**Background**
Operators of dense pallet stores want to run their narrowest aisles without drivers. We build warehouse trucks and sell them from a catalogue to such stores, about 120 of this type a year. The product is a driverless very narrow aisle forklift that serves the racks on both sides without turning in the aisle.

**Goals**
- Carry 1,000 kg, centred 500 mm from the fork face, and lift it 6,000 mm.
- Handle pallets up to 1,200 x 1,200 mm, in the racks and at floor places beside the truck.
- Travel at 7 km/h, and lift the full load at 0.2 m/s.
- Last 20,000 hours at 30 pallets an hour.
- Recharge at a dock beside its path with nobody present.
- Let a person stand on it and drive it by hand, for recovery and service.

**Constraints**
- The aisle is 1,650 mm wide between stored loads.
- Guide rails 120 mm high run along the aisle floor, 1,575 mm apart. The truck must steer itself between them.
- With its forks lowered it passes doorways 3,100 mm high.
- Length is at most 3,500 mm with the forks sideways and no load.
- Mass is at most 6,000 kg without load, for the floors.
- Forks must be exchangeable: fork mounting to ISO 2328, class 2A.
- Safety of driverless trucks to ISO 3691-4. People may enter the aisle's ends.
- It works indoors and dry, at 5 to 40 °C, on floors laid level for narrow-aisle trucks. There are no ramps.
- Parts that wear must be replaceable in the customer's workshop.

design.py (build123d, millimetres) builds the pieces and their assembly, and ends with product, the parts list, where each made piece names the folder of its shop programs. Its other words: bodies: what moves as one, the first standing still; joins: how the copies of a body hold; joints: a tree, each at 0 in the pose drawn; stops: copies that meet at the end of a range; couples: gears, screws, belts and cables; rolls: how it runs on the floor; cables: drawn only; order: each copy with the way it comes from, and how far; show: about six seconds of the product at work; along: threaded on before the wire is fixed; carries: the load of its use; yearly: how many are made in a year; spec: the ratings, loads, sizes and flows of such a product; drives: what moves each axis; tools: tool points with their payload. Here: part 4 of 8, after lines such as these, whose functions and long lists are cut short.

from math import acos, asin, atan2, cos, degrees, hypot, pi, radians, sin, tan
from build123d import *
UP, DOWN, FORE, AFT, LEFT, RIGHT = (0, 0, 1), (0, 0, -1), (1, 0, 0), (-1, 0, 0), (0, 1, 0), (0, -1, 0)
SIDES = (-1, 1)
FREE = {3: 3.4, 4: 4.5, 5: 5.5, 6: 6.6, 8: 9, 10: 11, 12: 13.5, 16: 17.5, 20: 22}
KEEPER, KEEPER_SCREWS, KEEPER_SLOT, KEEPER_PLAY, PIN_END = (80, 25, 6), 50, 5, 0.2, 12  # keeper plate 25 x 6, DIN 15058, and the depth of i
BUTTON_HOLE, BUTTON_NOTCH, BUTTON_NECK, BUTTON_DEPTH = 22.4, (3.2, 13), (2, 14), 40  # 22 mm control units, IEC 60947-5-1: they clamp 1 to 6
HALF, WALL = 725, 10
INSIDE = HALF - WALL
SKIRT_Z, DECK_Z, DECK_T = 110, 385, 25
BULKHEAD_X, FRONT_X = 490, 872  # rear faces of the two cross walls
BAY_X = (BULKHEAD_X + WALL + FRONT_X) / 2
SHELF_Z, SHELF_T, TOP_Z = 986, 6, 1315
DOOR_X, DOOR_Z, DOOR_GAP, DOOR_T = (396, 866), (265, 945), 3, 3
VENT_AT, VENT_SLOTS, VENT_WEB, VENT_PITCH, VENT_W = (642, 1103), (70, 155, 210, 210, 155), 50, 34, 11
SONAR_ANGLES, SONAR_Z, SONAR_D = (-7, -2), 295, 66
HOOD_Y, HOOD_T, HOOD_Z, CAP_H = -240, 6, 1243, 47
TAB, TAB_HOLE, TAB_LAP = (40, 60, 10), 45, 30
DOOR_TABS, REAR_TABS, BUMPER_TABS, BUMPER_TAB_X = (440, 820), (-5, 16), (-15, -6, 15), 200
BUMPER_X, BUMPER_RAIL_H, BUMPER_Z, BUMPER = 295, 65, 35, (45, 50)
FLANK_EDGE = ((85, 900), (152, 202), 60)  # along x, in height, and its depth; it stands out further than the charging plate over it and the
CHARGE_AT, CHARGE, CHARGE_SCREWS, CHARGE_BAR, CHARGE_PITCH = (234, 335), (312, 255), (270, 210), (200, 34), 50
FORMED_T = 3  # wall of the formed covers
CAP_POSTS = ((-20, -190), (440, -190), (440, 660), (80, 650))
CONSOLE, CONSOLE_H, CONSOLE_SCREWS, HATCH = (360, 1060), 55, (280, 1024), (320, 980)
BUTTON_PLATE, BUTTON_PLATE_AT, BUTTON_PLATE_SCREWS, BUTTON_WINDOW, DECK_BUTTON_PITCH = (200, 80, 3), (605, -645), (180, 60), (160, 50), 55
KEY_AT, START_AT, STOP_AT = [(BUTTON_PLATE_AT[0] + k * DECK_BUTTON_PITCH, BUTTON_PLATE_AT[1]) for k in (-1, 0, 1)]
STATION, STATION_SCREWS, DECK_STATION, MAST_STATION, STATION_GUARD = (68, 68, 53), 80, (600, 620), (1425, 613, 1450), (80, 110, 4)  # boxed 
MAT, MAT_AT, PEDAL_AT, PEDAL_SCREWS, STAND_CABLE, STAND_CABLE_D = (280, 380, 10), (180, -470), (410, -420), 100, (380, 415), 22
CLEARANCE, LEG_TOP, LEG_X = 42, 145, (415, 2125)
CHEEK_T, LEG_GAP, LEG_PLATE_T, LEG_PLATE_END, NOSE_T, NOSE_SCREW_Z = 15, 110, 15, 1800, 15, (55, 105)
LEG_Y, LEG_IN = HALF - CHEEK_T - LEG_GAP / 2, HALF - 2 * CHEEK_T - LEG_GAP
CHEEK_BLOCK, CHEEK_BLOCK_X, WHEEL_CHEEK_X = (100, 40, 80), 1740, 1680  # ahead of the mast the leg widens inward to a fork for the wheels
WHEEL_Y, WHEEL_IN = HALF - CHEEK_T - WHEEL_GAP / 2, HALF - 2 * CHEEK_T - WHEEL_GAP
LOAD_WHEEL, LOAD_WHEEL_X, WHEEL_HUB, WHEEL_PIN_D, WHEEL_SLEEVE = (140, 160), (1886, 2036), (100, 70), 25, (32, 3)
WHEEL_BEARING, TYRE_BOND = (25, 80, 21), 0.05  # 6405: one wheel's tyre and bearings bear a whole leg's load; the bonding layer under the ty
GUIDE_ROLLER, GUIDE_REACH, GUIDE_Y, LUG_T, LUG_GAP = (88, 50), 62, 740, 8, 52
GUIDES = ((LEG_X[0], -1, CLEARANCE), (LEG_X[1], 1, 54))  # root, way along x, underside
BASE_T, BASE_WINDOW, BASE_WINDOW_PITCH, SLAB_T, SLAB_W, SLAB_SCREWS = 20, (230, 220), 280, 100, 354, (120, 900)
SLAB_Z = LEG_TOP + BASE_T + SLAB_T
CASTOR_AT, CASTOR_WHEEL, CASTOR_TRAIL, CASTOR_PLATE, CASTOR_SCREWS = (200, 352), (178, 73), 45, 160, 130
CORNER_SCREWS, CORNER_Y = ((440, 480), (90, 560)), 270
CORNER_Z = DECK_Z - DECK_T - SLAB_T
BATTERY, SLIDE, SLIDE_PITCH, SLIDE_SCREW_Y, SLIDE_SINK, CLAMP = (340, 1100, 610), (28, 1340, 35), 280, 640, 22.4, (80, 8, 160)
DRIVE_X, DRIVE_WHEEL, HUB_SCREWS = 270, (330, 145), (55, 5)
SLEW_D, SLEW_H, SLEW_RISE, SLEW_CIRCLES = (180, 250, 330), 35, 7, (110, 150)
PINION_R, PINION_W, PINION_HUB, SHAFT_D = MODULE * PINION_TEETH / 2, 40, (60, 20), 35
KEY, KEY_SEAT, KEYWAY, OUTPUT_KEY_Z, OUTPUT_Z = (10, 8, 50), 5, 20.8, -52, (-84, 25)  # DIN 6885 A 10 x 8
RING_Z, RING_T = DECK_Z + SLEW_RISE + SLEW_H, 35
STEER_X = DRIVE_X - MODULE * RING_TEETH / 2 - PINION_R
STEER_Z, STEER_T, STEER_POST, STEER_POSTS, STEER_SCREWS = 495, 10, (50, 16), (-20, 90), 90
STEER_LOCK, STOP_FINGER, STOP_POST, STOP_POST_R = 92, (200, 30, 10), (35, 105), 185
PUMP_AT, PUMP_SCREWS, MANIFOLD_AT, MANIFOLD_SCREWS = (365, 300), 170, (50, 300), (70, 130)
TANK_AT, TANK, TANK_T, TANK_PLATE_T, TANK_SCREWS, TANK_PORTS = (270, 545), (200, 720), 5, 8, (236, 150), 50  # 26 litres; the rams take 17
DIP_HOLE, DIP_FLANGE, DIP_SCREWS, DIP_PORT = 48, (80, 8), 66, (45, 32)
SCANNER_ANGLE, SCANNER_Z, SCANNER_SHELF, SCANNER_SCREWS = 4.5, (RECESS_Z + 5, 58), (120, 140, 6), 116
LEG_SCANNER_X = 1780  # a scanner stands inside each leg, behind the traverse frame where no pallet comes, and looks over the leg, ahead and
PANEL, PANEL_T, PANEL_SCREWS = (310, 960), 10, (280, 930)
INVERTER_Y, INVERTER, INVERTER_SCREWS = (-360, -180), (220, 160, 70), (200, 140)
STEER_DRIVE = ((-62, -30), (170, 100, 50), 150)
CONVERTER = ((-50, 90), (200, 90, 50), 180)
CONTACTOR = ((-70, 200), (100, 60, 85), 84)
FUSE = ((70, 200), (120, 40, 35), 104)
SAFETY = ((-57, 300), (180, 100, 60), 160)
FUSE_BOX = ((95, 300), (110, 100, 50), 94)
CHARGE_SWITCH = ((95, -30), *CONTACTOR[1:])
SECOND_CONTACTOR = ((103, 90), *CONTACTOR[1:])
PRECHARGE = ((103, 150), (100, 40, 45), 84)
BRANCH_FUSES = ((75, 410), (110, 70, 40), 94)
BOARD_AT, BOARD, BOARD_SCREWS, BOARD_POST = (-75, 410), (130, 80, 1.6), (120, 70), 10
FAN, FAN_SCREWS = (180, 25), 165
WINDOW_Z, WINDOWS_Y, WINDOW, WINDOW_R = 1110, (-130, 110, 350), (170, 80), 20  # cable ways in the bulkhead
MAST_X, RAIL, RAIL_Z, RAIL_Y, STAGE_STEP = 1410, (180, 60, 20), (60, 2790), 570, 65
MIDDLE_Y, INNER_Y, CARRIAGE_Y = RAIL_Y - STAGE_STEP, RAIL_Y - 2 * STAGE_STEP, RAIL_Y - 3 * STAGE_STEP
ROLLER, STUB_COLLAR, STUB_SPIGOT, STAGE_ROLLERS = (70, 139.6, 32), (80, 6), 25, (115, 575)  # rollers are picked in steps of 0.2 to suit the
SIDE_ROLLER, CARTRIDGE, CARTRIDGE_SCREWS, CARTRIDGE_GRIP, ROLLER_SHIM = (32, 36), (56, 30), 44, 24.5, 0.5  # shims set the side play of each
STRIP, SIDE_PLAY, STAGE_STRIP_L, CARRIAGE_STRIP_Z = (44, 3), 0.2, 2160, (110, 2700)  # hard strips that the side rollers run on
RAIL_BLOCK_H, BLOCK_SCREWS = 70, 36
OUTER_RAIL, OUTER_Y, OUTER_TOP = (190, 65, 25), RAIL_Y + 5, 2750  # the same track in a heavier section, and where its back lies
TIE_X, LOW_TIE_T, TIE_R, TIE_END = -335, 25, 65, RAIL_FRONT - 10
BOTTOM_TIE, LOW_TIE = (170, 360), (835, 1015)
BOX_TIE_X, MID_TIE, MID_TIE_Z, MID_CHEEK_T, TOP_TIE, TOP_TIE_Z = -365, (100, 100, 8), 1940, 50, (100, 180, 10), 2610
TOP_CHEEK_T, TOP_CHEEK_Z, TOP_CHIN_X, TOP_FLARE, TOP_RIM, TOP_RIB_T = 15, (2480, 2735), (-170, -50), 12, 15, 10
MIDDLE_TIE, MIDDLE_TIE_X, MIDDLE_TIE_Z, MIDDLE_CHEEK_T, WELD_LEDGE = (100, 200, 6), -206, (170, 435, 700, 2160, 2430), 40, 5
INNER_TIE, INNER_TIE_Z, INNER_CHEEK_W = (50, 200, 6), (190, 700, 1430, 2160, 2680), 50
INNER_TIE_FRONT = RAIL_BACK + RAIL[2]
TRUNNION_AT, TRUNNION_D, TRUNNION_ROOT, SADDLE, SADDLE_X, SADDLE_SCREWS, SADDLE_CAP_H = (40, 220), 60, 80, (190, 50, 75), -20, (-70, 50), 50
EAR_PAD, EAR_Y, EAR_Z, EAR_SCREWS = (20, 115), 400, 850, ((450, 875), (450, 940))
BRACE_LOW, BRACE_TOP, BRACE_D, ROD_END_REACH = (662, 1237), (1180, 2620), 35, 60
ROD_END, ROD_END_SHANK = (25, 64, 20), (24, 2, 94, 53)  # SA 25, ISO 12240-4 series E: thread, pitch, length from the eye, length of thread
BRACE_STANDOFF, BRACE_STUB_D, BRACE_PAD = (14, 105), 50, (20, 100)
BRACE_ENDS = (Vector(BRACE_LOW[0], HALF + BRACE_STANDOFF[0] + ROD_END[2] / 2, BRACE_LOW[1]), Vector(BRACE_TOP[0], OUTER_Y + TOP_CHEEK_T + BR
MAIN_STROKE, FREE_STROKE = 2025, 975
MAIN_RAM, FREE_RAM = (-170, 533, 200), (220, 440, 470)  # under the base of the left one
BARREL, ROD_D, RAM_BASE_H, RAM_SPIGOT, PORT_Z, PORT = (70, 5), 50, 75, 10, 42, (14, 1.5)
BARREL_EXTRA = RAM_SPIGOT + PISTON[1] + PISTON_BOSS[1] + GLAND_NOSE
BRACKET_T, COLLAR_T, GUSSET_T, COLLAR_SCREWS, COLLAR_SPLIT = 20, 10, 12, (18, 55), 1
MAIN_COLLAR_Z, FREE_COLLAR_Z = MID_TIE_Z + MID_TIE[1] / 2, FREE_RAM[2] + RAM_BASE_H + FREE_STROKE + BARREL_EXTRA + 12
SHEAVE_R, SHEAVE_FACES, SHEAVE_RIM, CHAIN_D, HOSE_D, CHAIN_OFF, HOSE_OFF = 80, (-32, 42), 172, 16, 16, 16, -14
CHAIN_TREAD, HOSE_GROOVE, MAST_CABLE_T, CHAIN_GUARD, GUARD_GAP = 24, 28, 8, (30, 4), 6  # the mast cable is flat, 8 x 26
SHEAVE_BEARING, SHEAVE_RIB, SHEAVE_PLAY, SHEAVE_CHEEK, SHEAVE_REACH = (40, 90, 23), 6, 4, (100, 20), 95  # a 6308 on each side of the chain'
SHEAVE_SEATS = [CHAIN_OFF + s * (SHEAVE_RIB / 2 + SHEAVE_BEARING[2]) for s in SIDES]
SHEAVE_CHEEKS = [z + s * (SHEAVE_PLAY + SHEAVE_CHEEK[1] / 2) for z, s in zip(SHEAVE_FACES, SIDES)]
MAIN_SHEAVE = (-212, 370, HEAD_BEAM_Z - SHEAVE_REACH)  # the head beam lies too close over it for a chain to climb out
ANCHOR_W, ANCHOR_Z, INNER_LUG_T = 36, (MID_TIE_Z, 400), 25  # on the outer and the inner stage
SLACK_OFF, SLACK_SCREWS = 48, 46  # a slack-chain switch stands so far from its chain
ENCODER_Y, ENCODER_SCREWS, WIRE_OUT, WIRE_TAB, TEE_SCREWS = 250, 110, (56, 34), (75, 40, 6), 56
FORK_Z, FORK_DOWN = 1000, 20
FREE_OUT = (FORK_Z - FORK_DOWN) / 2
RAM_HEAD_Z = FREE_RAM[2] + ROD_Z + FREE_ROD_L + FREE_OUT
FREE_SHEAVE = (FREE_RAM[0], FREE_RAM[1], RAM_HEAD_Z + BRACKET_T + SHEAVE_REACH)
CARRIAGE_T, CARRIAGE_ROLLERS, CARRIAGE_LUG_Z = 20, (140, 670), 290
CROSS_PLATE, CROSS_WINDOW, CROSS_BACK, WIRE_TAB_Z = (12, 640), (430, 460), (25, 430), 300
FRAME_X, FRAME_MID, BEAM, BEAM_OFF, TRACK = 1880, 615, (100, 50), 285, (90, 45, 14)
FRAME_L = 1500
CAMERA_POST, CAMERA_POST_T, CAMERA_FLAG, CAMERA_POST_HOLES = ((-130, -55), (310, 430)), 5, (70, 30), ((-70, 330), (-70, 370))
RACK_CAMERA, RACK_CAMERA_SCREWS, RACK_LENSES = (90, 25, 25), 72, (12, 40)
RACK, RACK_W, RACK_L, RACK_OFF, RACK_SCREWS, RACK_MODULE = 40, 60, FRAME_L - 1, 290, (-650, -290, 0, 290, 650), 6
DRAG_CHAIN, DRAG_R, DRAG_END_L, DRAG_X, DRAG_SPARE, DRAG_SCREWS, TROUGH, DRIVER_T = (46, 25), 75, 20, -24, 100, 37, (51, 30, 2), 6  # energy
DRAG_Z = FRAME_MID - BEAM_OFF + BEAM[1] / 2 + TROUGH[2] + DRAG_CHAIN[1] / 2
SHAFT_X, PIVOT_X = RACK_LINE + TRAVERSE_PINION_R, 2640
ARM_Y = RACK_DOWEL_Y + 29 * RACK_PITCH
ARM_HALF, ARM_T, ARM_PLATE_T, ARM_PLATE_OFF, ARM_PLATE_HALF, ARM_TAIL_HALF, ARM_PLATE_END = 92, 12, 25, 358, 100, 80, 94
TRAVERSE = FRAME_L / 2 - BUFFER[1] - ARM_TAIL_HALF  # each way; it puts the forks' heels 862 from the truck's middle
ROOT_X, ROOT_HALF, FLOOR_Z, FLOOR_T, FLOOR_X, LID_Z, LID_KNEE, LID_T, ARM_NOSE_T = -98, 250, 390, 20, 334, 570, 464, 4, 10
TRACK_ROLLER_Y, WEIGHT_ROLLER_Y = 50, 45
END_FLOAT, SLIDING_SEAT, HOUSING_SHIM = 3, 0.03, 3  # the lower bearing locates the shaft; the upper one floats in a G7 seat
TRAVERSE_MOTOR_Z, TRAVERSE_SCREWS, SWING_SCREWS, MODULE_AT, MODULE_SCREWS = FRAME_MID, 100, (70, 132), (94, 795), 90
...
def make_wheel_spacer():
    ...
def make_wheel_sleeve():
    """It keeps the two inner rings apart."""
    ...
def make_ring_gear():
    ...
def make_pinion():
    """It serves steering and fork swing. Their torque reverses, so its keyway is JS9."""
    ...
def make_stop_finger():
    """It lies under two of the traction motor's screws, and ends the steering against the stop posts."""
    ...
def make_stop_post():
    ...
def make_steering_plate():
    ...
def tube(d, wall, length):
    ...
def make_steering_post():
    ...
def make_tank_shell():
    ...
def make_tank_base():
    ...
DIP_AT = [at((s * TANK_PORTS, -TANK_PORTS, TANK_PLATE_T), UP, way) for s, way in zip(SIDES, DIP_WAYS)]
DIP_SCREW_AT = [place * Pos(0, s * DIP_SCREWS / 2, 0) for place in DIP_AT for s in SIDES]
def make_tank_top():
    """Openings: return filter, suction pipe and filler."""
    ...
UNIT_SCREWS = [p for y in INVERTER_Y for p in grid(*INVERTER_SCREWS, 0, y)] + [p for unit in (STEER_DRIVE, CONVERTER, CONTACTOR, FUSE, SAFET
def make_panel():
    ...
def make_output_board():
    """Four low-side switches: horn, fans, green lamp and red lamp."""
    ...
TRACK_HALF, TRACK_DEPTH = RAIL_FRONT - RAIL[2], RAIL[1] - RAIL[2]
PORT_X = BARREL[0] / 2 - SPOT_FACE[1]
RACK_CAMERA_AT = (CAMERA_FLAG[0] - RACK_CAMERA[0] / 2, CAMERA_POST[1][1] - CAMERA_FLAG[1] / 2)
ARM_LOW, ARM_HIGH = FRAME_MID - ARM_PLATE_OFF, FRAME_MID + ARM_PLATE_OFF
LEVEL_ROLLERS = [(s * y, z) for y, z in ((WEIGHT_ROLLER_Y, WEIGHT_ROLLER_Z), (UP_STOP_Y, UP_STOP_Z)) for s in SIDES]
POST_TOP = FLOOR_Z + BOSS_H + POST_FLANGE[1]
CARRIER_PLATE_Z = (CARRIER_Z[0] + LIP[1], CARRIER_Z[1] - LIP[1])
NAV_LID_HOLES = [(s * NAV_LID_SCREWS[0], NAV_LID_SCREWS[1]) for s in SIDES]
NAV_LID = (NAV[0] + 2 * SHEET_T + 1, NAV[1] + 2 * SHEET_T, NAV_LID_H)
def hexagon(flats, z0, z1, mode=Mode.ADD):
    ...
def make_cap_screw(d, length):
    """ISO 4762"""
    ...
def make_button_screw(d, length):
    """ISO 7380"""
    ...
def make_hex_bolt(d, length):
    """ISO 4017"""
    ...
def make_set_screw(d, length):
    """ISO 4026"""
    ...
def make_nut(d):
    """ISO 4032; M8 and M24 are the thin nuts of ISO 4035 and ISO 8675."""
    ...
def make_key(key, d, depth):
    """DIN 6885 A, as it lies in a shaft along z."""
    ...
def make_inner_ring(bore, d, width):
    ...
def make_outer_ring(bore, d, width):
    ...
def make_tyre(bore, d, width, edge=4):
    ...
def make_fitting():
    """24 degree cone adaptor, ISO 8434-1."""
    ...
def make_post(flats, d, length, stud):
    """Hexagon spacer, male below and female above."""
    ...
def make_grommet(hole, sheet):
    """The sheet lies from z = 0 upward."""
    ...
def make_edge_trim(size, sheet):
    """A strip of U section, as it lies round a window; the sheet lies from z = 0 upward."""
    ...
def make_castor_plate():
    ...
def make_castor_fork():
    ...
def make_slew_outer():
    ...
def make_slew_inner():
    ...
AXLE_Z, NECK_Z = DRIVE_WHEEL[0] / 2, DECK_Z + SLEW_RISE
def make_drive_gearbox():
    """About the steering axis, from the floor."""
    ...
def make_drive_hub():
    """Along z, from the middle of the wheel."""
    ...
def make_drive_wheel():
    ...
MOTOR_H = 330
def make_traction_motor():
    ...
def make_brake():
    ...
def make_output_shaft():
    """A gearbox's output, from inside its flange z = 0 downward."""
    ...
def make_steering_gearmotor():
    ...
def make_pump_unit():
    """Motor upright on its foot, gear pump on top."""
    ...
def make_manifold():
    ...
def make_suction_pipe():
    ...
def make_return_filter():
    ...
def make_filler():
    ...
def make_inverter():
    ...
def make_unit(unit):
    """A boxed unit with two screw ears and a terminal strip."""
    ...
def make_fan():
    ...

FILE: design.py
def make_sonar():
    with BuildPart() as part:
        revolve(turned((0, -40), (SONAR_D / 2 - 3, -40), (SONAR_D / 2, -30), (SONAR_D / 2, 0), (SONAR_D / 2 + 3, 0), (SONAR_D / 2 + 3, 3, 2), (26, 3), (24, -4), (0, -4)))
    return part.part


def make_safety_edge():
    with BuildPart() as part:
        extrude(Pos(0, 0, BUMPER_Z) * bumper_band(-0.05, -BUMPER[0]), BUMPER[1])
        body = outline(*rear_plan(-BUMPER[0] / 2, BUMPER_X + 1))
        fillet([e for e in part.edges() if abs(e.tangent_at(0.5).Z) < 0.5 and not body.is_inside(Vector((e @ 0.5).X, (e @ 0.5).Y), 1)], 20)
    return part.part


def make_flank_edge():
    """Its back is z = 0, and y points up."""
    (back, front), (low, high), depth = FLANK_EDGE
    half = (high - low) / 2
    with BuildPart() as part:
        extrude(Plane.YZ * outline((-half, 0), (half, 0), (half, depth, 20), (-half, depth, 20)), (front - back) / 2, both=True)
    return part.part


def make_charge_base():
    with BuildPart() as part:
        extrude(centred(CHARGE, r=10), 22)
        drill(FREE[8], 22, UP, *level(grid(*CHARGE_SCREWS), 0))
    return part.part


def make_charge_block():
    with BuildPart() as part:
        extrude(Pos(0, 0, 22) * centred(CHARGE, r=10), 25)
        fillet(part.edges().group_by(Axis.Z)[-1], 8)
        extrude([Pos(0, (k - 1.5) * CHARGE_PITCH, 41) * centred(CHARGE_BAR, r=3) for k in range(4)], 6, mode=Mode.SUBTRACT)
        extrude([Pos(0, (k - 1.5) * CHARGE_PITCH, 41) * centred((CHARGE_BAR[0] + 10, CHARGE_BAR[1]), r=3) for k in range(4)], 3, mode=Mode.SUBTRACT)
        drill(FREE[8], 25, UP, *level(grid(*CHARGE_SCREWS), 22))
        drill(15, 11, UP, *level(grid(*CHARGE_SCREWS), 36))
        drill(12, 1.5, DOWN, *[(-CHARGE_BAR[0] / 2 - 22, (k - 1.5) * CHARGE_PITCH, 47) for k in range(4)])
    return part.part


def make_charge_bar():
    with BuildPart() as part:
        extrude(Pos(0, 0, 41) * centred(CHARGE_BAR, r=3), 7)
        extrude(Pos(0, 0, 41) * centred((CHARGE_BAR[0] + 10, CHARGE_BAR[1]), r=3), 3)
        screws = [(k * CHARGE_BAR[0] / 3, 0) for k in (-1, 0, 1)]  # its three sunk screw heads
        drill(12, 3, DOWN, *level(screws, 48))
        boss(10, 2, UP, *level(screws, 45))
        drill(5, 2, UP, *level(screws, 45))
    return part.part


def button_head(head, height):
    with BuildPart() as part:
        revolve(turned((0, 0), (14, 0), (14, height - 12), (head / 2, height - 12), (head / 2, height, 6), (0, height)))
    return part.part


def make_button(head, height):
    """A 22 mm control unit with its lug, its thread and its contacts; the panel's face is z = 0."""
    (lug, neck), half = BUTTON_NECK, BUTTON_NOTCH[0] / 2 - 0.15
    with BuildPart() as part:
        add(button_head(head, height))
        boss(22, neck, DOWN, (0, 0, 0))
        boss(20, BUTTON_DEPTH, DOWN, (0, 0, 0))
        block((0, BUTTON_NOTCH[1] - 0.3), (-half, half), (0.2 - lug, 0))
    return part.part


def make_stop_station():
    return eared_box(STATION, STATION_SCREWS)


def hand_control(*profile):
    with BuildPart() as part:
        revolve(turned((0, 0), (42, 0), (42, 14, 4), *profile))
        drill(5, 10, UP, *[(s * 30, 0, 0) for s in SIDES])
    return part.part


def make_joystick():
    return hand_control((24, 14), (8, 34), (8, 50), (17, 58, 4), (17, 88, 12), (0, 88))


def make_tiller():
    return hand_control((20, 14), (20, 36), (90, 42, 8), (90, 62, 8), (68, 62, 6), (62, 50), (0, 50))


def make_encoder():
    """Draw-wire encoder; its back is z = 0 and the wire leaves toward +y."""
    with BuildPart() as part:
        extrude(centred((ENCODER_SCREWS + 18, 70), r=5), 6)
        extrude(centred((88, 88), r=12), 46)
        boss(14, 16, RIGHT, (0, *WIRE_OUT))
        drill(FREE[6], 6, UP, *[(s * ENCODER_SCREWS / 2, 0, 0) for s in SIDES])
    return part.part


def make_arm_module():
    with BuildPart() as part:
        extrude(centred((120, 110), r=8), 40, taper=3)
        block((-35, 35), (-67, -50), (8, 30))
        drill(6, 14, UP, *[(s * MODULE_SCREWS / 2, 0, 0) for s in SIDES])
    return part.part


def make_angle_sensor():
    """It bridges the king post's bore, over the magnet."""
    with BuildPart() as part:
        extrude(Pos(0, 0, SENSOR_GAP) * centred((22, SENSOR_SCREWS + 18), r=10), 6)
        boss(36, 20, UP, (0, 0, SENSOR_GAP))
        boss(14, SENSOR_GAP, UP, *[(0, s * SENSOR_SCREWS / 2, 0) for s in SIDES])
        drill(FREE[5], SENSOR_GAP + 6, UP, *[(0, s * SENSOR_SCREWS / 2, 0) for s in SIDES])
    return part.part


def make_camera():
    """It hangs from z = 0 and looks toward -y."""
    with BuildPart() as part:
        extrude(centred((CAMERA_SCREWS + 20, 24), r=4), -16)
        extrude(Plane.XZ.offset(-22) * span((-45, 45), (-62, -16), 8), 48)
        boss(24, 3, RIGHT, *[(s * 22, -26, -39) for s in SIDES])
        drill(FREE[6], 16, DOWN, *[(s * CAMERA_SCREWS / 2, 0, 0) for s in SIDES])
    return part.part


def make_rack_camera():
    """Its face is z = 0."""
    with BuildPart() as part:
        extrude(centred(RACK_CAMERA[:2], r=8), -RACK_CAMERA[2])
        boss(RACK_LENSES[0], CAMERA_POST_T, UP, *[(s * RACK_LENSES[1] / 2, 0, 0) for s in SIDES])
        drill(4, 8, DOWN, *[(s * RACK_CAMERA_SCREWS / 2, 0, 0) for s in SIDES])
    return part.part


def eared_box(size, pitch):
    """A small unit with two screw ears; its back is z = 0."""
    with BuildPart() as part:
        extrude(centred((pitch + 12, size[1]), r=4), 4)
        extrude(centred(size[:2], r=3), size[2])
        drill(FREE[4], 4, UP, *[(s * pitch / 2, 0, 0) for s in SIDES])
    return part.part


def make_seat_sensor():
    return eared_box((24, 24, 45), SEAT_SCREWS)


def make_sensor_box():
    return eared_box((64, 40, 22), BOX_SCREWS)


def make_data_switch():
    return eared_box(DATA_SWITCH, DATA_SWITCH_SCREWS)


def make_slack_switch():
    """Its sprung roller lever leans on the taut chain, which stands toward +x."""
    roller = SLACK_OFF - CHAIN_D / 2 - 8
    with BuildPart() as part:
        extrude(centred((30, SLACK_SCREWS + 14), r=4), 5)
        extrude(centred((30, 30), r=3), 70)
        extrude(Plane.XZ * outline((-4, 66), (8, 62), (roller + 3, 92), (roller - 3, 98)), 3, both=True)
        boss(16, 16, LEFT, (roller, -8, 95))
        drill(FREE[5], 5, UP, *[(0, s * SLACK_SCREWS / 2, 0) for s in SIDES])
    return part.part


def make_horn():
    with BuildPart() as part:
        revolve(turned((0, -WALL), (4, -WALL), (4, 0), (20, 0), (20, 14), (45, 20), (45, 36, 5), (14, 36), (12, 30), (0, 30)))
    return part.part


def make_pedal():
    with BuildPart() as part:
        extrude(centred((110, PEDAL_SCREWS + 20), r=8), 4)
        extrude(Plane.XZ * outline((-55, 4), (55, 4), (55, 32, 4), (-55, 16, 4)), 38, both=True)
        drill(FREE[6], 4, UP, *[(0, s * PEDAL_SCREWS / 2, 0) for s in SIDES])
    return part.part


def make_mat():
    return flat(centred(MAT[:2], r=15), MAT[2])


def drag_section():
    with BuildSketch() as sketch:
        RectangleRounded(*DRAG_CHAIN, 2.5)
        Rectangle(HOSE_GROOVE, DRAG_CHAIN[1] - 8, mode=Mode.SUBTRACT)
    return sketch.sketch


def make_drag_end():
    """An end bracket of the energy chain, which leaves it at y = 0."""
    with BuildPart() as part:
        extrude(Plane.XZ * Pos(0, DRAG_CHAIN[1] / 2) * drag_section(), DRAG_END_L)
        drill(FREE[4], DRAG_CHAIN[1], UP, *[(s * DRAG_SCREWS / 2, -DRAG_END_L / 2, 0) for s in SIDES])
    return part.part


def make_drag_bend():
    """The links of the energy chain that lie in its bend, and those that never leave the trough, as one piece"""
    section = Plane.XZ * Pos(0, -DRAG_R) * drag_section()
    with BuildPart() as part:
        revolve(section, Axis.X, 180)
        extrude(section, DRAG_SPARE - 1)
    return part.part


FORK_END = -FORK[2] - FORK[0]


def make_fork():
    """ISO 2328 class 2A, with a groove under the blade for the tip sensor's lead. The back of its shank is y = 0."""
    (_, width, t), (hook_w, hook_l, hook_h), grip = FORK, HOOK, LIP[1] - 1
    sensor, under = FORK_END + TIP_SENSOR[1], t - FORK_TIP
    with BuildPart() as part:
        with BuildSketch(Plane.YZ):
            add(outline((0, 0, t), (0, FORK_H), (-t, FORK_H, 15), (-t, t, 20), (FORK_END, t, 2), (FORK_END, under, 2), (FORK_END + FORK_TAPER, 0)))
        extrude(amount=width / 2, both=True)
        for z, s in ((CARRIER_Z[0] - 0.3, -1), (CARRIER_Z[1], 1)):
            flank = ((LIP[0] + 0.3 + grip * tan(radians(LIP_ANGLE)), z - s * grip), (LIP[0] + 0.3, z))
            extrude(Plane.YZ * outline((0, z), (0, z + s * hook_h), (hook_l, z + s * hook_h, 10), (hook_l, z - s * grip), *flank), hook_w / 2, both=True)
        drill(LATCH[0], hook_h, DOWN, (0, LATCH_Y, FORK_H))
        extrude(Plane.YZ * outline((0, 0), (0, FORK_GROOVE), (FORK_END + FORK_TAPER, FORK_GROOVE), (sensor, under + FORK_GROOVE), (sensor, 0)), FORK_GROOVE / 2, both=True, mode=Mode.SUBTRACT)
        block((-TIP_SENSOR[0] / 2, TIP_SENSOR[0] / 2), (FORK_END, sensor), (0, under + TIP_SENSOR[2]), Mode.SUBTRACT)
    return part.part


def make_tip_sensor():
    return flat(span((-TIP_SENSOR[0] / 2, TIP_SENSOR[0] / 2), (FORK_END + 2, FORK_END + TIP_SENSOR[1])), TIP_SENSOR[2], z=FORK[2] - FORK_TIP)


def make_fork_latch():
    """It is screwed into the upper hook up to z = 0; its sprung pin is drawn down in a notch."""
    r, pin, tip = LATCH[0] / 2, NOTCH[0] / 2 - 0.25, 1 - HOOK[2] - NOTCH[1]
    with BuildPart() as part:
        revolve(turned((0, tip), (pin, tip, 1), (pin, -20), (r, -20), (r, 0), (5, 0), (5, 14), (14, 16), (14, 28, 4), (0, 28)))
        hexagon(24, 0, 8)
    return part.part


def make_computer():
    x, y, z = COMPUTER
    with BuildPart() as part:
        extrude(centred((x, y), r=5), 3)
        block((20 - x / 2, x / 2 - 20), (-y / 2, y / 2), (3, z - 12))
        with Locations((0, 0, z - 6)), GridLocations(18, 0, 9, 1):
            Box(4, y, 12)
        drill(FREE[5], 3, UP, *level(grid(*COMPUTER_SCREWS), 0))
    return part.part


def make_lidar():
    with BuildPart() as part:
        revolve(turned((0, 0), (52, 0), (52, 55), (46, 58), (40, 92), (44, 94), (44, 102, 4), (0, 102)))
        drill(5, 12, UP, *[(s * LIDAR_SCREWS / 2, 0, 0) for s in SIDES])
    return part.part


def make_antenna():
    (d, height), (stud, length, _) = ANTENNA, ANTENNA_STUD
    with BuildPart() as part:
        revolve(turned((0, 0), (d / 2, 0), (d / 2, height, 10), (0, height)))
        boss(stud, length, DOWN, (0, 0, 0))
    return part.part


def make_lamp():
    with BuildPart() as part:
        revolve(turned((0, 0), (46, 0), (46, 6), (30, 6), (30, 78, 28), (0, 78)))
        drill(FREE[4], 6, UP, *[(s * LAMP_SCREWS / 2, 0, 0) for s in SIDES])
    return part.part


def make_display():
    with BuildPart() as part:
        extrude(centred((DISPLAY[0] + 38, DISPLAY[1] + 38), r=6), -6)
        extrude(centred((DISPLAY[0] - 1, DISPLAY[1] - 1), r=4), 32)
        extrude(Pos(0, 0, -6) * centred((DISPLAY[0] - 11, DISPLAY[1] - 11)), 2, mode=Mode.SUBTRACT)
        drill(FREE[4], 6, DOWN, *level(grid(*DISPLAY_SCREWS), 0))
    return part.part


def make_display_glass():
    return flat(centred((DISPLAY[0] - 14, DISPLAY[1] - 14)), 2, z=-6)


# Places

def on(places, *shifts):
    """Each of the shifts on each of the places."""
    return [place * shift for place in places for shift in shifts]


def heads(points, z, way=UP):
    """Screw heads that bear on the height z."""
    return [at((x, y, z), way) for x, y in points]


def pair(pitch, axis=FORE):
    return [(s * pitch / 2 * axis[0], s * pitch / 2 * axis[1]) for s in SIDES]

def handed(places):
    """A right and a left place for one flat piece: the right one is turned over."""
    return [place * at((0, 0, 0), (0, 0, s)) for place, s in zip(places, SIDES)]


def lift(z):
    return Pos(0, 0, z)


def copies(piece, places):
    return [place * piece for place in places]


HERE, MAST, BAY_AT = Location(), Pos(MAST_X, 0, 0), Pos(BAY_X, 0, 0)
ARM, PIVOT, STEERING = Pos(SHAFT_X, ARM_Y, FORK_Z), Pos(PIVOT_X, ARM_Y, FORK_Z), Pos(DRIVE_X, 0, 0)
DOOR_TAB_AT = [facing((x, s * (HALF - DOOR_T), z - w * TAB_LAP), (0, s, 0), (0, 0, w)) for s in SIDES for x in DOOR_TABS for z, w in zip(DOOR_Z, (1, -1))]
REAR_TAB_AT = [facing(*on_rear(a, DOOR_T + 0.11, z), way) for a in REAR_TABS for z, way in ((DECK_Z, UP), (HOOD_Z - HOOD_T, DOWN))]
BUMPER_TAB_AT = [facing((BUMPER_TAB_X, s * INSIDE, SKIRT_Z + TAB_LAP), (0, s, 0), DOWN) for s in SIDES] + [facing(*on_rear(a, WALL + 0.11, SKIRT_Z + TAB_LAP), DOWN) for a in BUMPER_TABS]
SCANNER_SHELF_AT = [at(on_rear(SCANNER_ANGLE, WALL + 1.3, SCANNER_Z[0])[0], UP, -on_rear(SCANNER_ANGLE)[1])]
SCANNER_SHELF_AT += [at((LEG_SCANNER_X, s * WHEEL_IN, SCANNER_Z[1]), DOWN, (0, -s, 0)) for s in SIDES]
SCANNER_AT = on(SCANNER_SHELF_AT, Pos(SCANNER_SHELF[0] / 2, 0, 0))
GUIDE_AT = [Pos(x + way * GUIDE_REACH, s * GUIDE_Y, z + LUG_T) for s in SIDES for x, way, z in GUIDES]
GUIDE_LUG_AT = [at((x, s * LEG_Y, z + LUG_T / 2 + k * (LUG_T + LUG_GAP)), (0, 0, way * s), (way, 0, 0)) for s in SIDES for x, way, z in GUIDES for k in (0, 1)]
WHEEL_AT = [facing((x, s * WHEEL_Y, z), (0, s, 0), UP) for s in SIDES for x, z in WHEEL_PINS]
WHEEL_PIN_AT = on(WHEEL_AT, lift(WHEEL_IN - WHEEL_Y))
WHEEL_BEARING_AT = on(WHEEL_AT, lift(-LOAD_WHEEL[1] / 2), lift(LOAD_WHEEL[1] / 2 - WHEEL_BEARING[2]))
SADDLE_AT = [Pos(MAST_X + TRUNNION_AT[0], s * (HALF - SADDLE[1] / 2), TRUNNION_AT[1]) for s in SIDES]
CASTORS = [Pos(CASTOR_AT[0], s * CASTOR_AT[1], CORNER_Z) for s in SIDES]
CLAMP_AT = [at((BAY_X, s * BATTERY[1] / 2, SLAB_Z), UP, (s, 0, 0)) for s in SIDES]
CHARGE_PLATE = facing((CHARGE_AT[0], -HALF, CHARGE_AT[1]), RIGHT, UP)
FAN_AT = [at((VENT_AT[0], s * INSIDE, VENT_AT[1]), (0, -s, 0)) for s in SIDES]
AXLE = at((DRIVE_X, 0, AXLE_Z), LEFT)
MOTOR = STEERING * lift(RING_Z + RING_T)
STEER_SERVO = Pos(STEER_X, 0, STEER_Z + STEER_T)
STOP_POST_AT = [STEERING * Rot(0, 0, s * (STEER_LOCK + degrees(asin((STOP_FINGER[1] + STOP_POST[0]) / 2 / STOP_POST_R)))) * Pos(STOP_POST_R, 0, DECK_Z) for s in SIDES]
TANK_TOP = Pos(*TANK_AT, DECK_Z + TANK_PLATE_T + TANK[1])
PANEL_TOP, CONSOLE_TOP = BAY_AT * lift(SHELF_Z + PANEL_T), BAY_AT * lift(TOP_Z + CONSOLE_H)
COVER_WASHER_AT = heads(CAP_POSTS, HOOD_Z + CAP_H) + heads(grid(*CONSOLE_SCREWS, BAY_X), TOP_Z + FORMED_T)

CROWN_AT = [Pos(MAST_X + TIE_END, s * (OUTER_Y + TOP_CHEEK_T), 0) for s in SIDES]
STUB_AT = [at((MAST_X, s * y, z), (0, s, 0)) for y, heights in ((MIDDLE_Y, STAGE_ROLLERS), (INNER_Y, STAGE_ROLLERS), (CARRIAGE_Y, [FORK_Z + z for z in CARRIAGE_ROLLERS])) for s in SIDES for z in heights]
BLOCK_AT = [at((MAST_X, s * (y - RAIL[2]), top - RAIL_BLOCK_H / 2), (0, -s, 0)) for y, top in ((RAIL_Y, OUTER_TOP), (MIDDLE_Y, RAIL_Z[1]), (INNER_Y, RAIL_Z[1])) for s in SIDES]
BLOCK_SCREW_AT = [place * at(((OUTER_RAIL if k < 2 else RAIL)[0] / 2, s * BLOCK_SCREWS / 2, TRACK_DEPTH / 2), FORE) for k, place in enumerate(BLOCK_AT) for s in SIDES]
SHIM_AT = on(STUB_AT[:8:2] + [STUB_AT[k] for k in (8, 10, 9, 11)] + BLOCK_AT[:4], lift(STUB_COLLAR[1]))  # in pairs: the feet of both stages, the carriage twice, the tops of the outer and middle rails
SIDE_ROLLER_AT = on(SHIM_AT, lift(ROLLER_SHIM))
STAGE_STRIP_AT = [at((MAST_X, s * (y - RAIL[2]), RAIL_Z[0]), (0, -s, 0), UP) for y in (RAIL_Y, MIDDLE_Y) for s in SIDES]
STAGE_STRIP_AT += [at((MAST_X, s * y, RAIL_Z[1] - STAGE_STRIP_L), (0, s, 0), UP) for y in (MIDDLE_Y, INNER_Y) for s in SIDES]
RAM_AT = [at((MAST_X + MAIN_RAM[0], s * MAIN_RAM[1], MAIN_RAM[2]), UP, AFT) for s in SIDES] + [at((MAST_X + FREE_RAM[0], s * FREE_RAM[1], FREE_RAM[2]), UP, (0, s, 0)) for s in SIDES]
FITTING_AT = on(RAM_AT, at((PORT_X, 0, PORT_Z), FORE))
MOUTH_AT = on(RAM_AT[:2], lift(RAM_BASE_H + MAIN_STROKE + BARREL_EXTRA)) + on(RAM_AT[2:], lift(RAM_BASE_H + FREE_STROKE + BARREL_EXTRA))
PISTON_AT = on(RAM_AT[:2], lift(RAM_BASE_H + RAM_SPIGOT)) + on(RAM_AT[2:], lift(RAM_BASE_H + RAM_SPIGOT + FREE_OUT))
COLLAR_AT = [facing((MAST_X + MAIN_RAM[0], s * MAIN_RAM[1], MAIN_COLLAR_Z + COLLAR_T / 2), (0, 0, s * way), (0, s, 0)) for s in SIDES for way in SIDES]
RAM_HEAD_AT = [facing((MAST_X + FREE_RAM[0], s * FREE_RAM[1], RAM_HEAD_Z), UP, (0, s, 0)) for s in SIDES]
SHEAVE_AT = [facing((MAST_X + x, s * y, z), (0, s, 0), way) for (x, y, z), way in ((MAIN_SHEAVE, DOWN), (FREE_SHEAVE, UP)) for s in SIDES]
SHEAVE_BEARING_AT = on(SHEAVE_AT, lift(SHEAVE_SEATS[0]), lift(SHEAVE_SEATS[1] - SHEAVE_BEARING[2]))
SHEAVE_PIN_AT = on(SHEAVE_AT[:2], at((0, 0, SHEAVE_CHEEKS[0] - SHEAVE_CHEEK[1] / 2), UP, AFT))
SHEAVE_PIN_AT += on(SHEAVE_AT[2:], at((0, 0, SHEAVE_CHEEKS[1] + SHEAVE_CHEEK[1] / 2), DOWN, FORE))  # kept on the outer cheek, clear of the carriage
KEEPER_AT = on(WHEEL_PIN_AT, at((0, keeper_off(WHEEL_PIN_D), 0), DOWN)) + on(SHEAVE_PIN_AT, at((0, keeper_off(SHEAVE_BEARING[0]), 0), DOWN))
ANCHORS = ((MAIN_SHEAVE, -1, ANCHOR_Z[0]), (MAIN_SHEAVE, 1, ANCHOR_Z[1]), (FREE_SHEAVE, -1, FREE_COLLAR_Z), (FREE_SHEAVE, 1, FORK_Z + CARRIAGE_LUG_Z))  # outer, inner, inner, carriage
ANCHOR_AT = [Pos(MAST_X + x + way * SHEAVE_R, s * (y + CHAIN_OFF), z) for (x, y, _), way, z in ANCHORS for s in SIDES]
ANCHOR_NUT_AT = [place * at((0, 0, s * (INNER_LUG_T if k in (2, 3) else BRACKET_T) / 2), (0, 0, s)) for k, place in enumerate(ANCHOR_AT) for s in SIDES]
SLACK_AT = on(ANCHOR_AT[:2], Pos(-SLACK_OFF, 0, MID_TIE[1] / 2)) + on(ANCHOR_AT[6:], at((SLACK_OFF, 0, BRACKET_T / 2), UP, AFT))
TIE_FACES = [facing((MAST_X + TIE_X + LOW_TIE_T, 0, sum(BOTTOM_TIE) / 2), FORE, UP), facing((MAST_X + INNER_TIE_FRONT, 0, INNER_TIE_Z[0]), FORE, UP)]
ENCODER_AT = on(TIE_FACES, Pos(ENCODER_Y, 0, 0))
WIRES = [(place * Pos(0, *WIRE_OUT)).position for place in ENCODER_AT]
WIRE_TAB_AT = [Pos(WIRES[1].X, ENCODER_Y, FORK_Z + WIRE_TAB_Z), Pos(WIRES[0].X, ENCODER_Y, MIDDLE_TIE_Z[2] - MIDDLE_TIE[1] / 2 - WIRE_TAB[2])]
BRACE_WAY = BRACE_ENDS[1] - BRACE_ENDS[0]
BRACE_AT = [at(Vector((p := (BRACE_ENDS[0] + BRACE_ENDS[1]) / 2).X, s * p.Y, p.Z), (BRACE_WAY.X, s * BRACE_WAY.Y, BRACE_WAY.Z)) for s in SIDES]
ROD_END_AT = [at((p.X, s * p.Y, p.Z), (0, -s * way, 0), (way * BRACE_WAY.X, 0, way * BRACE_WAY.Z)) for s in SIDES for p, way in zip(BRACE_ENDS, (1, -1))]
BRACE_PIN_AT = [at((p.X, s * (p.Y + ROD_END[2] / 2), p.Z), (0, s, 0)) for s in SIDES for p in BRACE_ENDS]

FRAME = Pos(FRAME_X, 0, FORK_Z + FRAME_MID)
RACK_CAMERAS = [FRAME * at((RACK_CAMERA_AT[0], s * (FRAME_L / 2 - CAMERA_POST_T), RACK_CAMERA_AT[1]), (0, s, 0)) for s in SIDES]
DRAG_END_AT = [Pos(FRAME_X + DRAG_X, y, FORK_Z + z - DRAG_CHAIN[1] / 2) for y, z in ((-DRAG_SPARE, DRAG_Z), (ARM_Y, ARM_CABLE[1]))]
DRAG_BEND = Pos(FRAME_X + DRAG_X, (ARM_Y + TRAVERSE) / 2, FORK_Z + DRAG_Z + DRAG_R)
TRACK_ROLLER_AT = [ARM * at((FRAME_X - SHAFT_X, s * TRACK_ROLLER_Y, FRAME_MID + k * ARM_PLATE_OFF), (0, 0, -k)) for k in SIDES for s in SIDES] + [ARM * at((ROOT_X, y, z), AFT) for y, z in LEVEL_ROLLERS]
BUSH_AT = [ARM * at((ROOT_X, y, z), FORE) for y, z in grid(TRAVERSE_SCREWS, TRAVERSE_SCREWS, 0, TRAVERSE_MOTOR_Z)]
SHAFT = ARM * at((0, 0, FRAME_MID), UP, LEFT)
TRAVERSE_PINION_AT = [ARM * at((0, 0, FRAME_MID + s * (RACK_OFF + RACK_W / 2)), (0, 0, -s), LEFT) for s in SIDES]
HOUSING_AT = [ARM * lift(ARM_LOW - ARM_PLATE_T), ARM * at((0, 0, ARM_HIGH + ARM_PLATE_T + HOUSING_SHIM), DOWN)]
SWING_SERVO = ARM * Pos(SWING_X, 0, FLOOR_Z + FLOOR_T)
OUTPUT_AT = on([STEER_SERVO, SWING_SERVO], at((0, 0, 0), UP, LEFT))
PINION_AT = [at((STEER_X, 0, RING_Z - 2), UP, LEFT), ARM * at((SWING_X, 0, SLEEVE_Z[1]), DOWN, LEFT)]
END_WASHER_AT = PINION_AT[1] * lift(PINION_W + PINION_HUB[1])
UPPER_BEARING_AT = PIVOT * at((0, 0, UPPER_BEARING_Z + UPPER_BEARING[2]), DOWN)
FORK_AT = [PIVOT * Pos(s * FORK_X, -CARRIER_FACE, 0) for s in SIDES]
CAMERA = PIVOT * Pos(0, -CARRIER_BACK - CARRIER_T / 2, CARRIER_PLATE_Z[0])
HOOK_BAR_AT = [PIVOT * facing((0, -CARRIER_FACE, z), LEFT, (0, 0, s)) for z, s in zip(CARRIER_Z, SIDES)]
SEAT_SENSOR = CAMERA * at((SEAT_SENSOR_X, 0, 0), DOWN)
CARRIAGE_UNITS = [at((FRAME_X - BEAM[0] / 2 - CROSS_PLATE[0], y, FORK_Z + z), AFT, UP) for y, z in (CARRIAGE_BOX_AT, DATA_SWITCH_AT)]
SENSOR_BOX_AT = [CARRIAGE_UNITS[0], PIVOT * at((CARRIER_BOX_AT[0], -CARRIER_BACK, CARRIER_BOX_AT[1]), LEFT)]
SENSOR_ROD = (POST_TOP + SENSOR_GAP - 6, 500)  # its top and its length

FOOT_AT = [Pos(POST_AT[0], s * POST_AT[1], TOP_Z) for s in SIDES]
KNEE_AT = on(FOOT_AT, lift(KNEE_Z - TOP_Z) * Rot(0, -KNEE_ANGLE, 0))
NAV_AT = Pos(NAV_X, 0, CANOPY_Z)
LAMP_AT = [at((x, y, CANOPY_Z - ROOF_T), DOWN) for x, y in LAMPS]
SCREEN_FACE = at(SCREEN_AT, (0, cos(radians(SCREEN_TILT)), sin(radians(SCREEN_TILT))))
DISPLAY_AT = SCREEN_FACE * Pos(DISPLAY_X, 0, 0)
CASE_SCREW_AT = [NAV_AT * at((x, s * NAV_LID[1] / 2, z), (0, s, 0)) for s in SIDES for x, z in NAV_LID_HOLES]
CASE_SCREW_AT += [SCREEN_FACE * at((s * SCREEN[0] / 2, k * SCREEN_SCREWS / 2, SCREEN[2] - 16), (s, 0, 0)) for s in SIDES for k in SIDES]
CLINCH_AT = on(CASE_SCREW_AT, at((0, 0, -2 * SHEET_T), DOWN)) + on([DISPLAY_AT], *heads(grid(*DISPLAY_SCREWS), SHEET_T))
BUTTON_Z = TOP_Z + BUTTON_PLATE[2]
STATION_AT = [*[at((MAST_STATION[0], s * MAST_STATION[1], MAST_STATION[2]), FORE, UP) for s in SIDES], Pos(*DECK_STATION, TOP_Z)]
STOPS_AT = [Pos(*STOP_AT, BUTTON_Z), SCREEN_FACE * at((BUTTON_X, 0, 0), DOWN)]
BUTTONS_AT = [Pos(*START_AT, BUTTON_Z), *[SCREEN_FACE * at((BUTTON_X, s * BUTTON_PITCH, 0), DOWN) for s in SIDES]]

if __name__ == "__main__":
    assembly = Compound(children=[
        HERE * make_right_wall(),  # Right wall-1
        HERE * make_left_wall(),  # Left wall-1
        HERE * make_skirt(),  # Skirt-1
        HERE * make_deck(),  # Deck-1
        HERE * make_bulkhead(),  # Bulkhead-1
        HERE * make_front_wall(),  # Front wall-1
        BAY_AT * lift(LEG_TOP) * make_base_plate(),  # Base plate-1
        BAY_AT * lift(SHELF_Z) * make_shelf(),  # Shelf-1
        BAY_AT * lift(TOP_Z) * make_top_deck(),  # Top deck-1
        HERE * make_hood_wall(),  # Hood wall-1
        HERE * make_hood_frame(),  # Hood frame-1
        *copies(make_door_tab(), DOOR_TAB_AT),  # Door tab
        *copies(make_tab(), REAR_TAB_AT + BUMPER_TAB_AT),  # Tab
        *copies(make_ear_pad(), [at((MAST_X + TIE_X - EAR_PAD[0] / 2, 0, EAR_Z), (s, 0, 0), (0, s, 0)) for s in SIDES]),  # Ear pad
        *copies(make_ear_web(), [Pos(0, s * (INSIDE + EAR_Y) / 2, EAR_Z + (EAR_PAD[1] - WALL) / 2) for s in SIDES]),  # Ear web
        *copies(make_scanner_shelf(), SCANNER_SHELF_AT),  # Scanner shelf
        *copies(make_leg_cheek(), [Pos(0, s * (HALF - CHEEK_T / 2), 0) for s in SIDES]),  # Leg cheek
        *copies(make_leg_web(), [Pos(0, s * (LEG_IN + CHEEK_T / 2), 0) for s in SIDES]),  # Leg web
        *copies(make_cheek_block(), [Pos(CHEEK_BLOCK_X, s * (LEG_IN - CHEEK_BLOCK[1] / 2), (CLEARANCE + LEG_TOP) / 2) for s in SIDES]),  # Cheek block
        *copies(make_wheel_cheek(), [Pos(0, s * (WHEEL_IN + CHEEK_T / 2), 0) for s in SIDES]),  # Wheel cheek
        *copies(make_leg_plate(), [Pos(LEG_X[0], s * LEG_Y, z) for s in SIDES for z in (CLEARANCE, LEG_TOP - LEG_PLATE_T)]),  # Leg plate
        *copies(make_leg_nose(), [at((LEG_X[1] - NOSE_T / 2, s * WHEEL_Y, (CLEARANCE + LEG_TOP) / 2), (s, 0, 0), (0, s, 0)) for s in SIDES]),  # Leg nose
        *copies(make_button_screw(6, 25), [at((LEG_X[1] - NOSE_T / 2, s * HALF, z), (0, s, 0)) for s in SIDES for z in NOSE_SCREW_Z]),  # Nose screw
        *copies(make_guide_lug(), GUIDE_LUG_AT),  # Guide lug
        *copies(make_saddle(), SADDLE_AT),  # Saddle
        *copies(make_lower_stub(), [at((BRACE_LOW[0], s * HALF, BRACE_LOW[1]), (0, s, 0)) for s in SIDES]),  # Lower stub
        *copies(make_brace_pad(), [Pos(0, s * (INSIDE - BRACE_PAD[0] / 2), 0) for s in SIDES]),  # Brace pad
        HERE * make_grab_rail(),  # Grab rail-1
        BAY_AT * lift(SLAB_Z) * make_ballast_slab(),  # Ballast slab-1
        *copies(make_cap_screw(16, 120), heads(grid(*SLAB_SCREWS, BAY_X), SLAB_Z)),  # Slab screw
        *copies(make_corner_slab(), [at((0, 0, CORNER_Z + SLAB_T / 2), (0, 0, s)) for s in SIDES]),  # Corner slab
        *copies(make_cap_screw(16, 120), heads([(x, s * y) for s in SIDES for x, y in CORNER_SCREWS], CORNER_Z, DOWN)),  # Corner screw

        *copies(make_wheel_hub(), WHEEL_AT),  # Wheel hub
        *copies(make_tyre(WHEEL_HUB[0] + 2 * TYRE_BOND, *LOAD_WHEEL), WHEEL_AT),  # Load tyre
        *copies(make_inner_ring(*WHEEL_BEARING), WHEEL_BEARING_AT),  # Wheel bearing inner
        *copies(make_outer_ring(*WHEEL_BEARING), WHEEL_BEARING_AT),  # Wheel bearing outer
        *copies(make_wheel_spacer(), on(WHEEL_AT, *[at((0, 0, s * LOAD_WHEEL[1] / 2), (0, 0, s)) for s in SIDES])),  # Wheel spacer
        *copies(make_wheel_sleeve(), on(WHEEL_AT, lift(WHEEL_BEARING[2] - LOAD_WHEEL[1] / 2))),  # Wheel sleeve
        *copies(make_wheel_pin(), WHEEL_PIN_AT),  # Wheel pin
        *copies(make_keeper_plate(), KEEPER_AT),  # Keeper plate
        *copies(make_hex_bolt(10, 20), on(KEEPER_AT, *heads(pair(KEEPER_SCREWS), KEEPER[2]))),  # Keeper screw

        *copies(tube(24, 5.85, LUG_GAP), GUIDE_AT),  # Guide roller bush
        *copies(make_tyre(24.2, *GUIDE_ROLLER, 8), on(GUIDE_AT, lift(LUG_GAP / 2))),  # Guide roller
        *copies(make_cap_screw(12, 80), on(GUIDE_AT, at((0, 0, -LUG_T), DOWN))),  # Guide screw
        *copies(make_nut(12), on(GUIDE_AT, lift(LUG_GAP + LUG_T))),  # Guide nut
        *copies(make_castor_plate(), CASTORS),  # Castor plate
        *copies(make_castor_fork(), CASTORS),  # Castor fork
        *copies(make_tyre(25.2, *CASTOR_WHEEL, 8), on(CASTORS, at((-CASTOR_TRAIL, 0, CASTOR_WHEEL[0] / 2 - CORNER_Z), LEFT))),  # Castor wheel
        *copies(make_cap_screw(12, 130), on(CASTORS, *heads(grid(CASTOR_SCREWS, CASTOR_SCREWS), -10, DOWN))),  # Castor screw

        STEERING * lift(DECK_Z) * make_slew_outer(),  # Slewing ring outer-1
        STEERING * lift(NECK_Z) * make_slew_inner(),  # Slewing ring inner-1
        *copies(make_cap_screw(12, 45), heads(circle(SLEW_CIRCLES[1], 8, 22.5, DRIVE_X), DECK_Z + SLEW_H - 13)),  # Slewing screw
        STEERING * make_drive_gearbox(),  # Drive gearbox-1
        AXLE * make_drive_hub(),  # Drive hub-1
        AXLE * make_drive_wheel(),  # Drive wheel-1
        *copies(make_cap_screw(12, 40), on([AXLE], *heads(circle(*HUB_SCREWS), 25, DOWN))),  # Hub screw
        STEERING * lift(RING_Z) * make_ring_gear(),  # Ring gear-1
        MOTOR * make_traction_motor(),  # Traction motor-1
        MOTOR * lift(15) * make_stop_finger(),  # Stop finger-1
        *copies(make_stop_post(), STOP_POST_AT),  # Stop post
        *copies(make_cap_screw(10, 110), [MOTOR * Pos(x, y, 15 + STOP_FINGER[2] * (k in (0, 7))) for k, (x, y) in enumerate(circle(SLEW_CIRCLES[0], 8, 22.5))]),  # Motor screw
        MOTOR * lift(MOTOR_H) * make_brake(),  # Brake-1
        *copies(make_cap_screw(6, 60), on([MOTOR], *heads(circle(62, 3), MOTOR_H + 48))),  # Brake screw
        *copies(make_steering_post(), [Pos(STEER_X + STEER_POSTS[0], s * STEER_POSTS[1], DECK_Z) for s in SIDES]),  # Steering post
        Pos(STEER_X, 0, STEER_Z) * make_steering_plate(),  # Steering plate-1
        *copies(make_cap_screw(16, 140), [STEER_SERVO * Pos(STEER_POSTS[0], s * STEER_POSTS[1], 0) for s in SIDES]),  # Steering post screw
        STEER_SERVO * make_steering_gearmotor(),  # Steering servo-1
        OUTPUT_AT[0] * make_output_shaft(),  # Steering output-1
        *copies(make_cap_screw(8, 20), on([STEER_SERVO], *heads(grid(STEER_SCREWS, STEER_SCREWS), 12))),  # Steering screw
        *copies(make_pinion(), PINION_AT),  # Pinion
        *copies(make_set_screw(8, 12), on(PINION_AT, at((-SHAFT_D / 2 - 11.99, 0, PINION_W + PINION_HUB[1] / 2), AFT))),  # Pinion set screw
        *copies(make_key(KEY, SHAFT_D, KEY_SEAT), on(OUTPUT_AT, lift(OUTPUT_KEY_Z))),  # Key

        Pos(*PUMP_AT, DECK_Z) * make_pump_unit(),  # Pump unit-1
        *copies(make_cap_screw(10, 35), heads(grid(PUMP_SCREWS, PUMP_SCREWS, *PUMP_AT), DECK_Z + 15)),  # Pump screw
        Pos(*MANIFOLD_AT, DECK_Z) * make_manifold(),  # Valve manifold-1
        *copies(make_cap_screw(8, 25), heads(grid(*MANIFOLD_SCREWS, *MANIFOLD_AT), DECK_Z + 10)),  # Manifold screw
        Pos(*TANK_AT, DECK_Z) * make_tank_base(),  # Tank base-1
        Pos(*TANK_AT, DECK_Z + TANK_PLATE_T) * make_tank_shell(),  # Tank shell-1
        TANK_TOP * make_tank_top(),  # Tank top-1
        TANK_TOP * Pos(0, TANK_PORTS, TANK_PLATE_T) * make_filler(),  # Filler-1
        *copies(make_cap_screw(8, 25), heads(grid(*TANK_SCREWS, *TANK_AT), DECK_Z + TANK_PLATE_T)),  # Tank screw
        TANK_TOP * DIP_AT[0] * make_return_filter(),  # Return filter-1
        TANK_TOP * DIP_AT[1] * make_suction_pipe(),  # Suction pipe-1
        *copies(make_cap_screw(6, 16), on([TANK_TOP], *on(DIP_SCREW_AT, lift(DIP_FLANGE[1])))),  # Flange screw
        *copies(make_fitting(), FITTING_AT),  # Hose fitting

        BAY_AT * lift(SHELF_Z) * make_panel(),  # Panel-1
        *copies(make_cap_screw(6, 16), on([PANEL_TOP], *heads(grid(*PANEL_SCREWS), 0))),  # Panel screw
        PANEL_TOP * Pos(0, INVERTER_Y[0], 0) * make_inverter(),  # Traction inverter-1
        PANEL_TOP * Pos(0, INVERTER_Y[1], 0) * make_inverter(),  # Pump inverter-1
        PANEL_TOP * Pos(*STEER_DRIVE[0]) * make_unit(STEER_DRIVE),  # Steering drive-1
        PANEL_TOP * Pos(*CONVERTER[0]) * make_unit(CONVERTER),  # Converter-1
        *copies(make_unit(CONTACTOR), [PANEL_TOP * Pos(*unit[0]) for unit in (CONTACTOR, SECOND_CONTACTOR)]),  # Contactor
        PANEL_TOP * Pos(*CHARGE_SWITCH[0]) * make_unit(CHARGE_SWITCH),  # Charging contactor-1
        PANEL_TOP * Pos(*PRECHARGE[0]) * make_unit(PRECHARGE),  # Precharge unit-1
        PANEL_TOP * Pos(*FUSE[0]) * make_unit(FUSE),  # Main fuse-1
        PANEL_TOP * Pos(*FUSE_BOX[0]) * make_unit(FUSE_BOX),  # Fuse box-1
        PANEL_TOP * Pos(*BRANCH_FUSES[0]) * make_unit(BRANCH_FUSES),  # Branch fuse box-1
        PANEL_TOP * Pos(*SAFETY[0]) * make_unit(SAFETY),  # Safety controller-1
        *copies(make_cap_screw(5, 16), on([PANEL_TOP], *heads(UNIT_SCREWS, 8))),  # Unit screw
        *copies(make_post(5.5, 3, BOARD_POST, 6), on([PANEL_TOP], *heads(grid(*BOARD_SCREWS, *BOARD_AT), 0))),  # Board post
        PANEL_TOP * Pos(*BOARD_AT, BOARD_POST) * make_output_board(),  # Output board-1
        *copies(make_cap_screw(3, 8), on([PANEL_TOP], *heads(grid(*BOARD_SCREWS, *BOARD_AT), BOARD_POST + BOARD[2]))),  # Board screw
        *copies(make_grommet(OUTLET_D, WALL), [at((FRONT_X, y, OUTLET_Z), FORE) for y in OUTLETS_Y]),  # Wall grommet
        *copies(make_grommet(OUTLET_D, DECK_T), heads(DECK_CABLES, DECK_Z, DOWN)),  # Deck grommet
        *copies(make_edge_trim(WINDOW, WALL), [at((BULKHEAD_X, y, WINDOW_Z), FORE) for y in WINDOWS_Y]),  # Window trim
        BAY_AT * at((*BATTERY_CABLE, SHELF_Z), DOWN) * make_edge_trim(SHELF_WINDOW, SHELF_T),  # Shelf trim-1
        *copies(make_fan(), FAN_AT),  # Fan
        *copies(make_cap_screw(4, 30), on(FAN_AT, *heads(grid(FAN_SCREWS, FAN_SCREWS), FAN[1]))),  # Fan screw
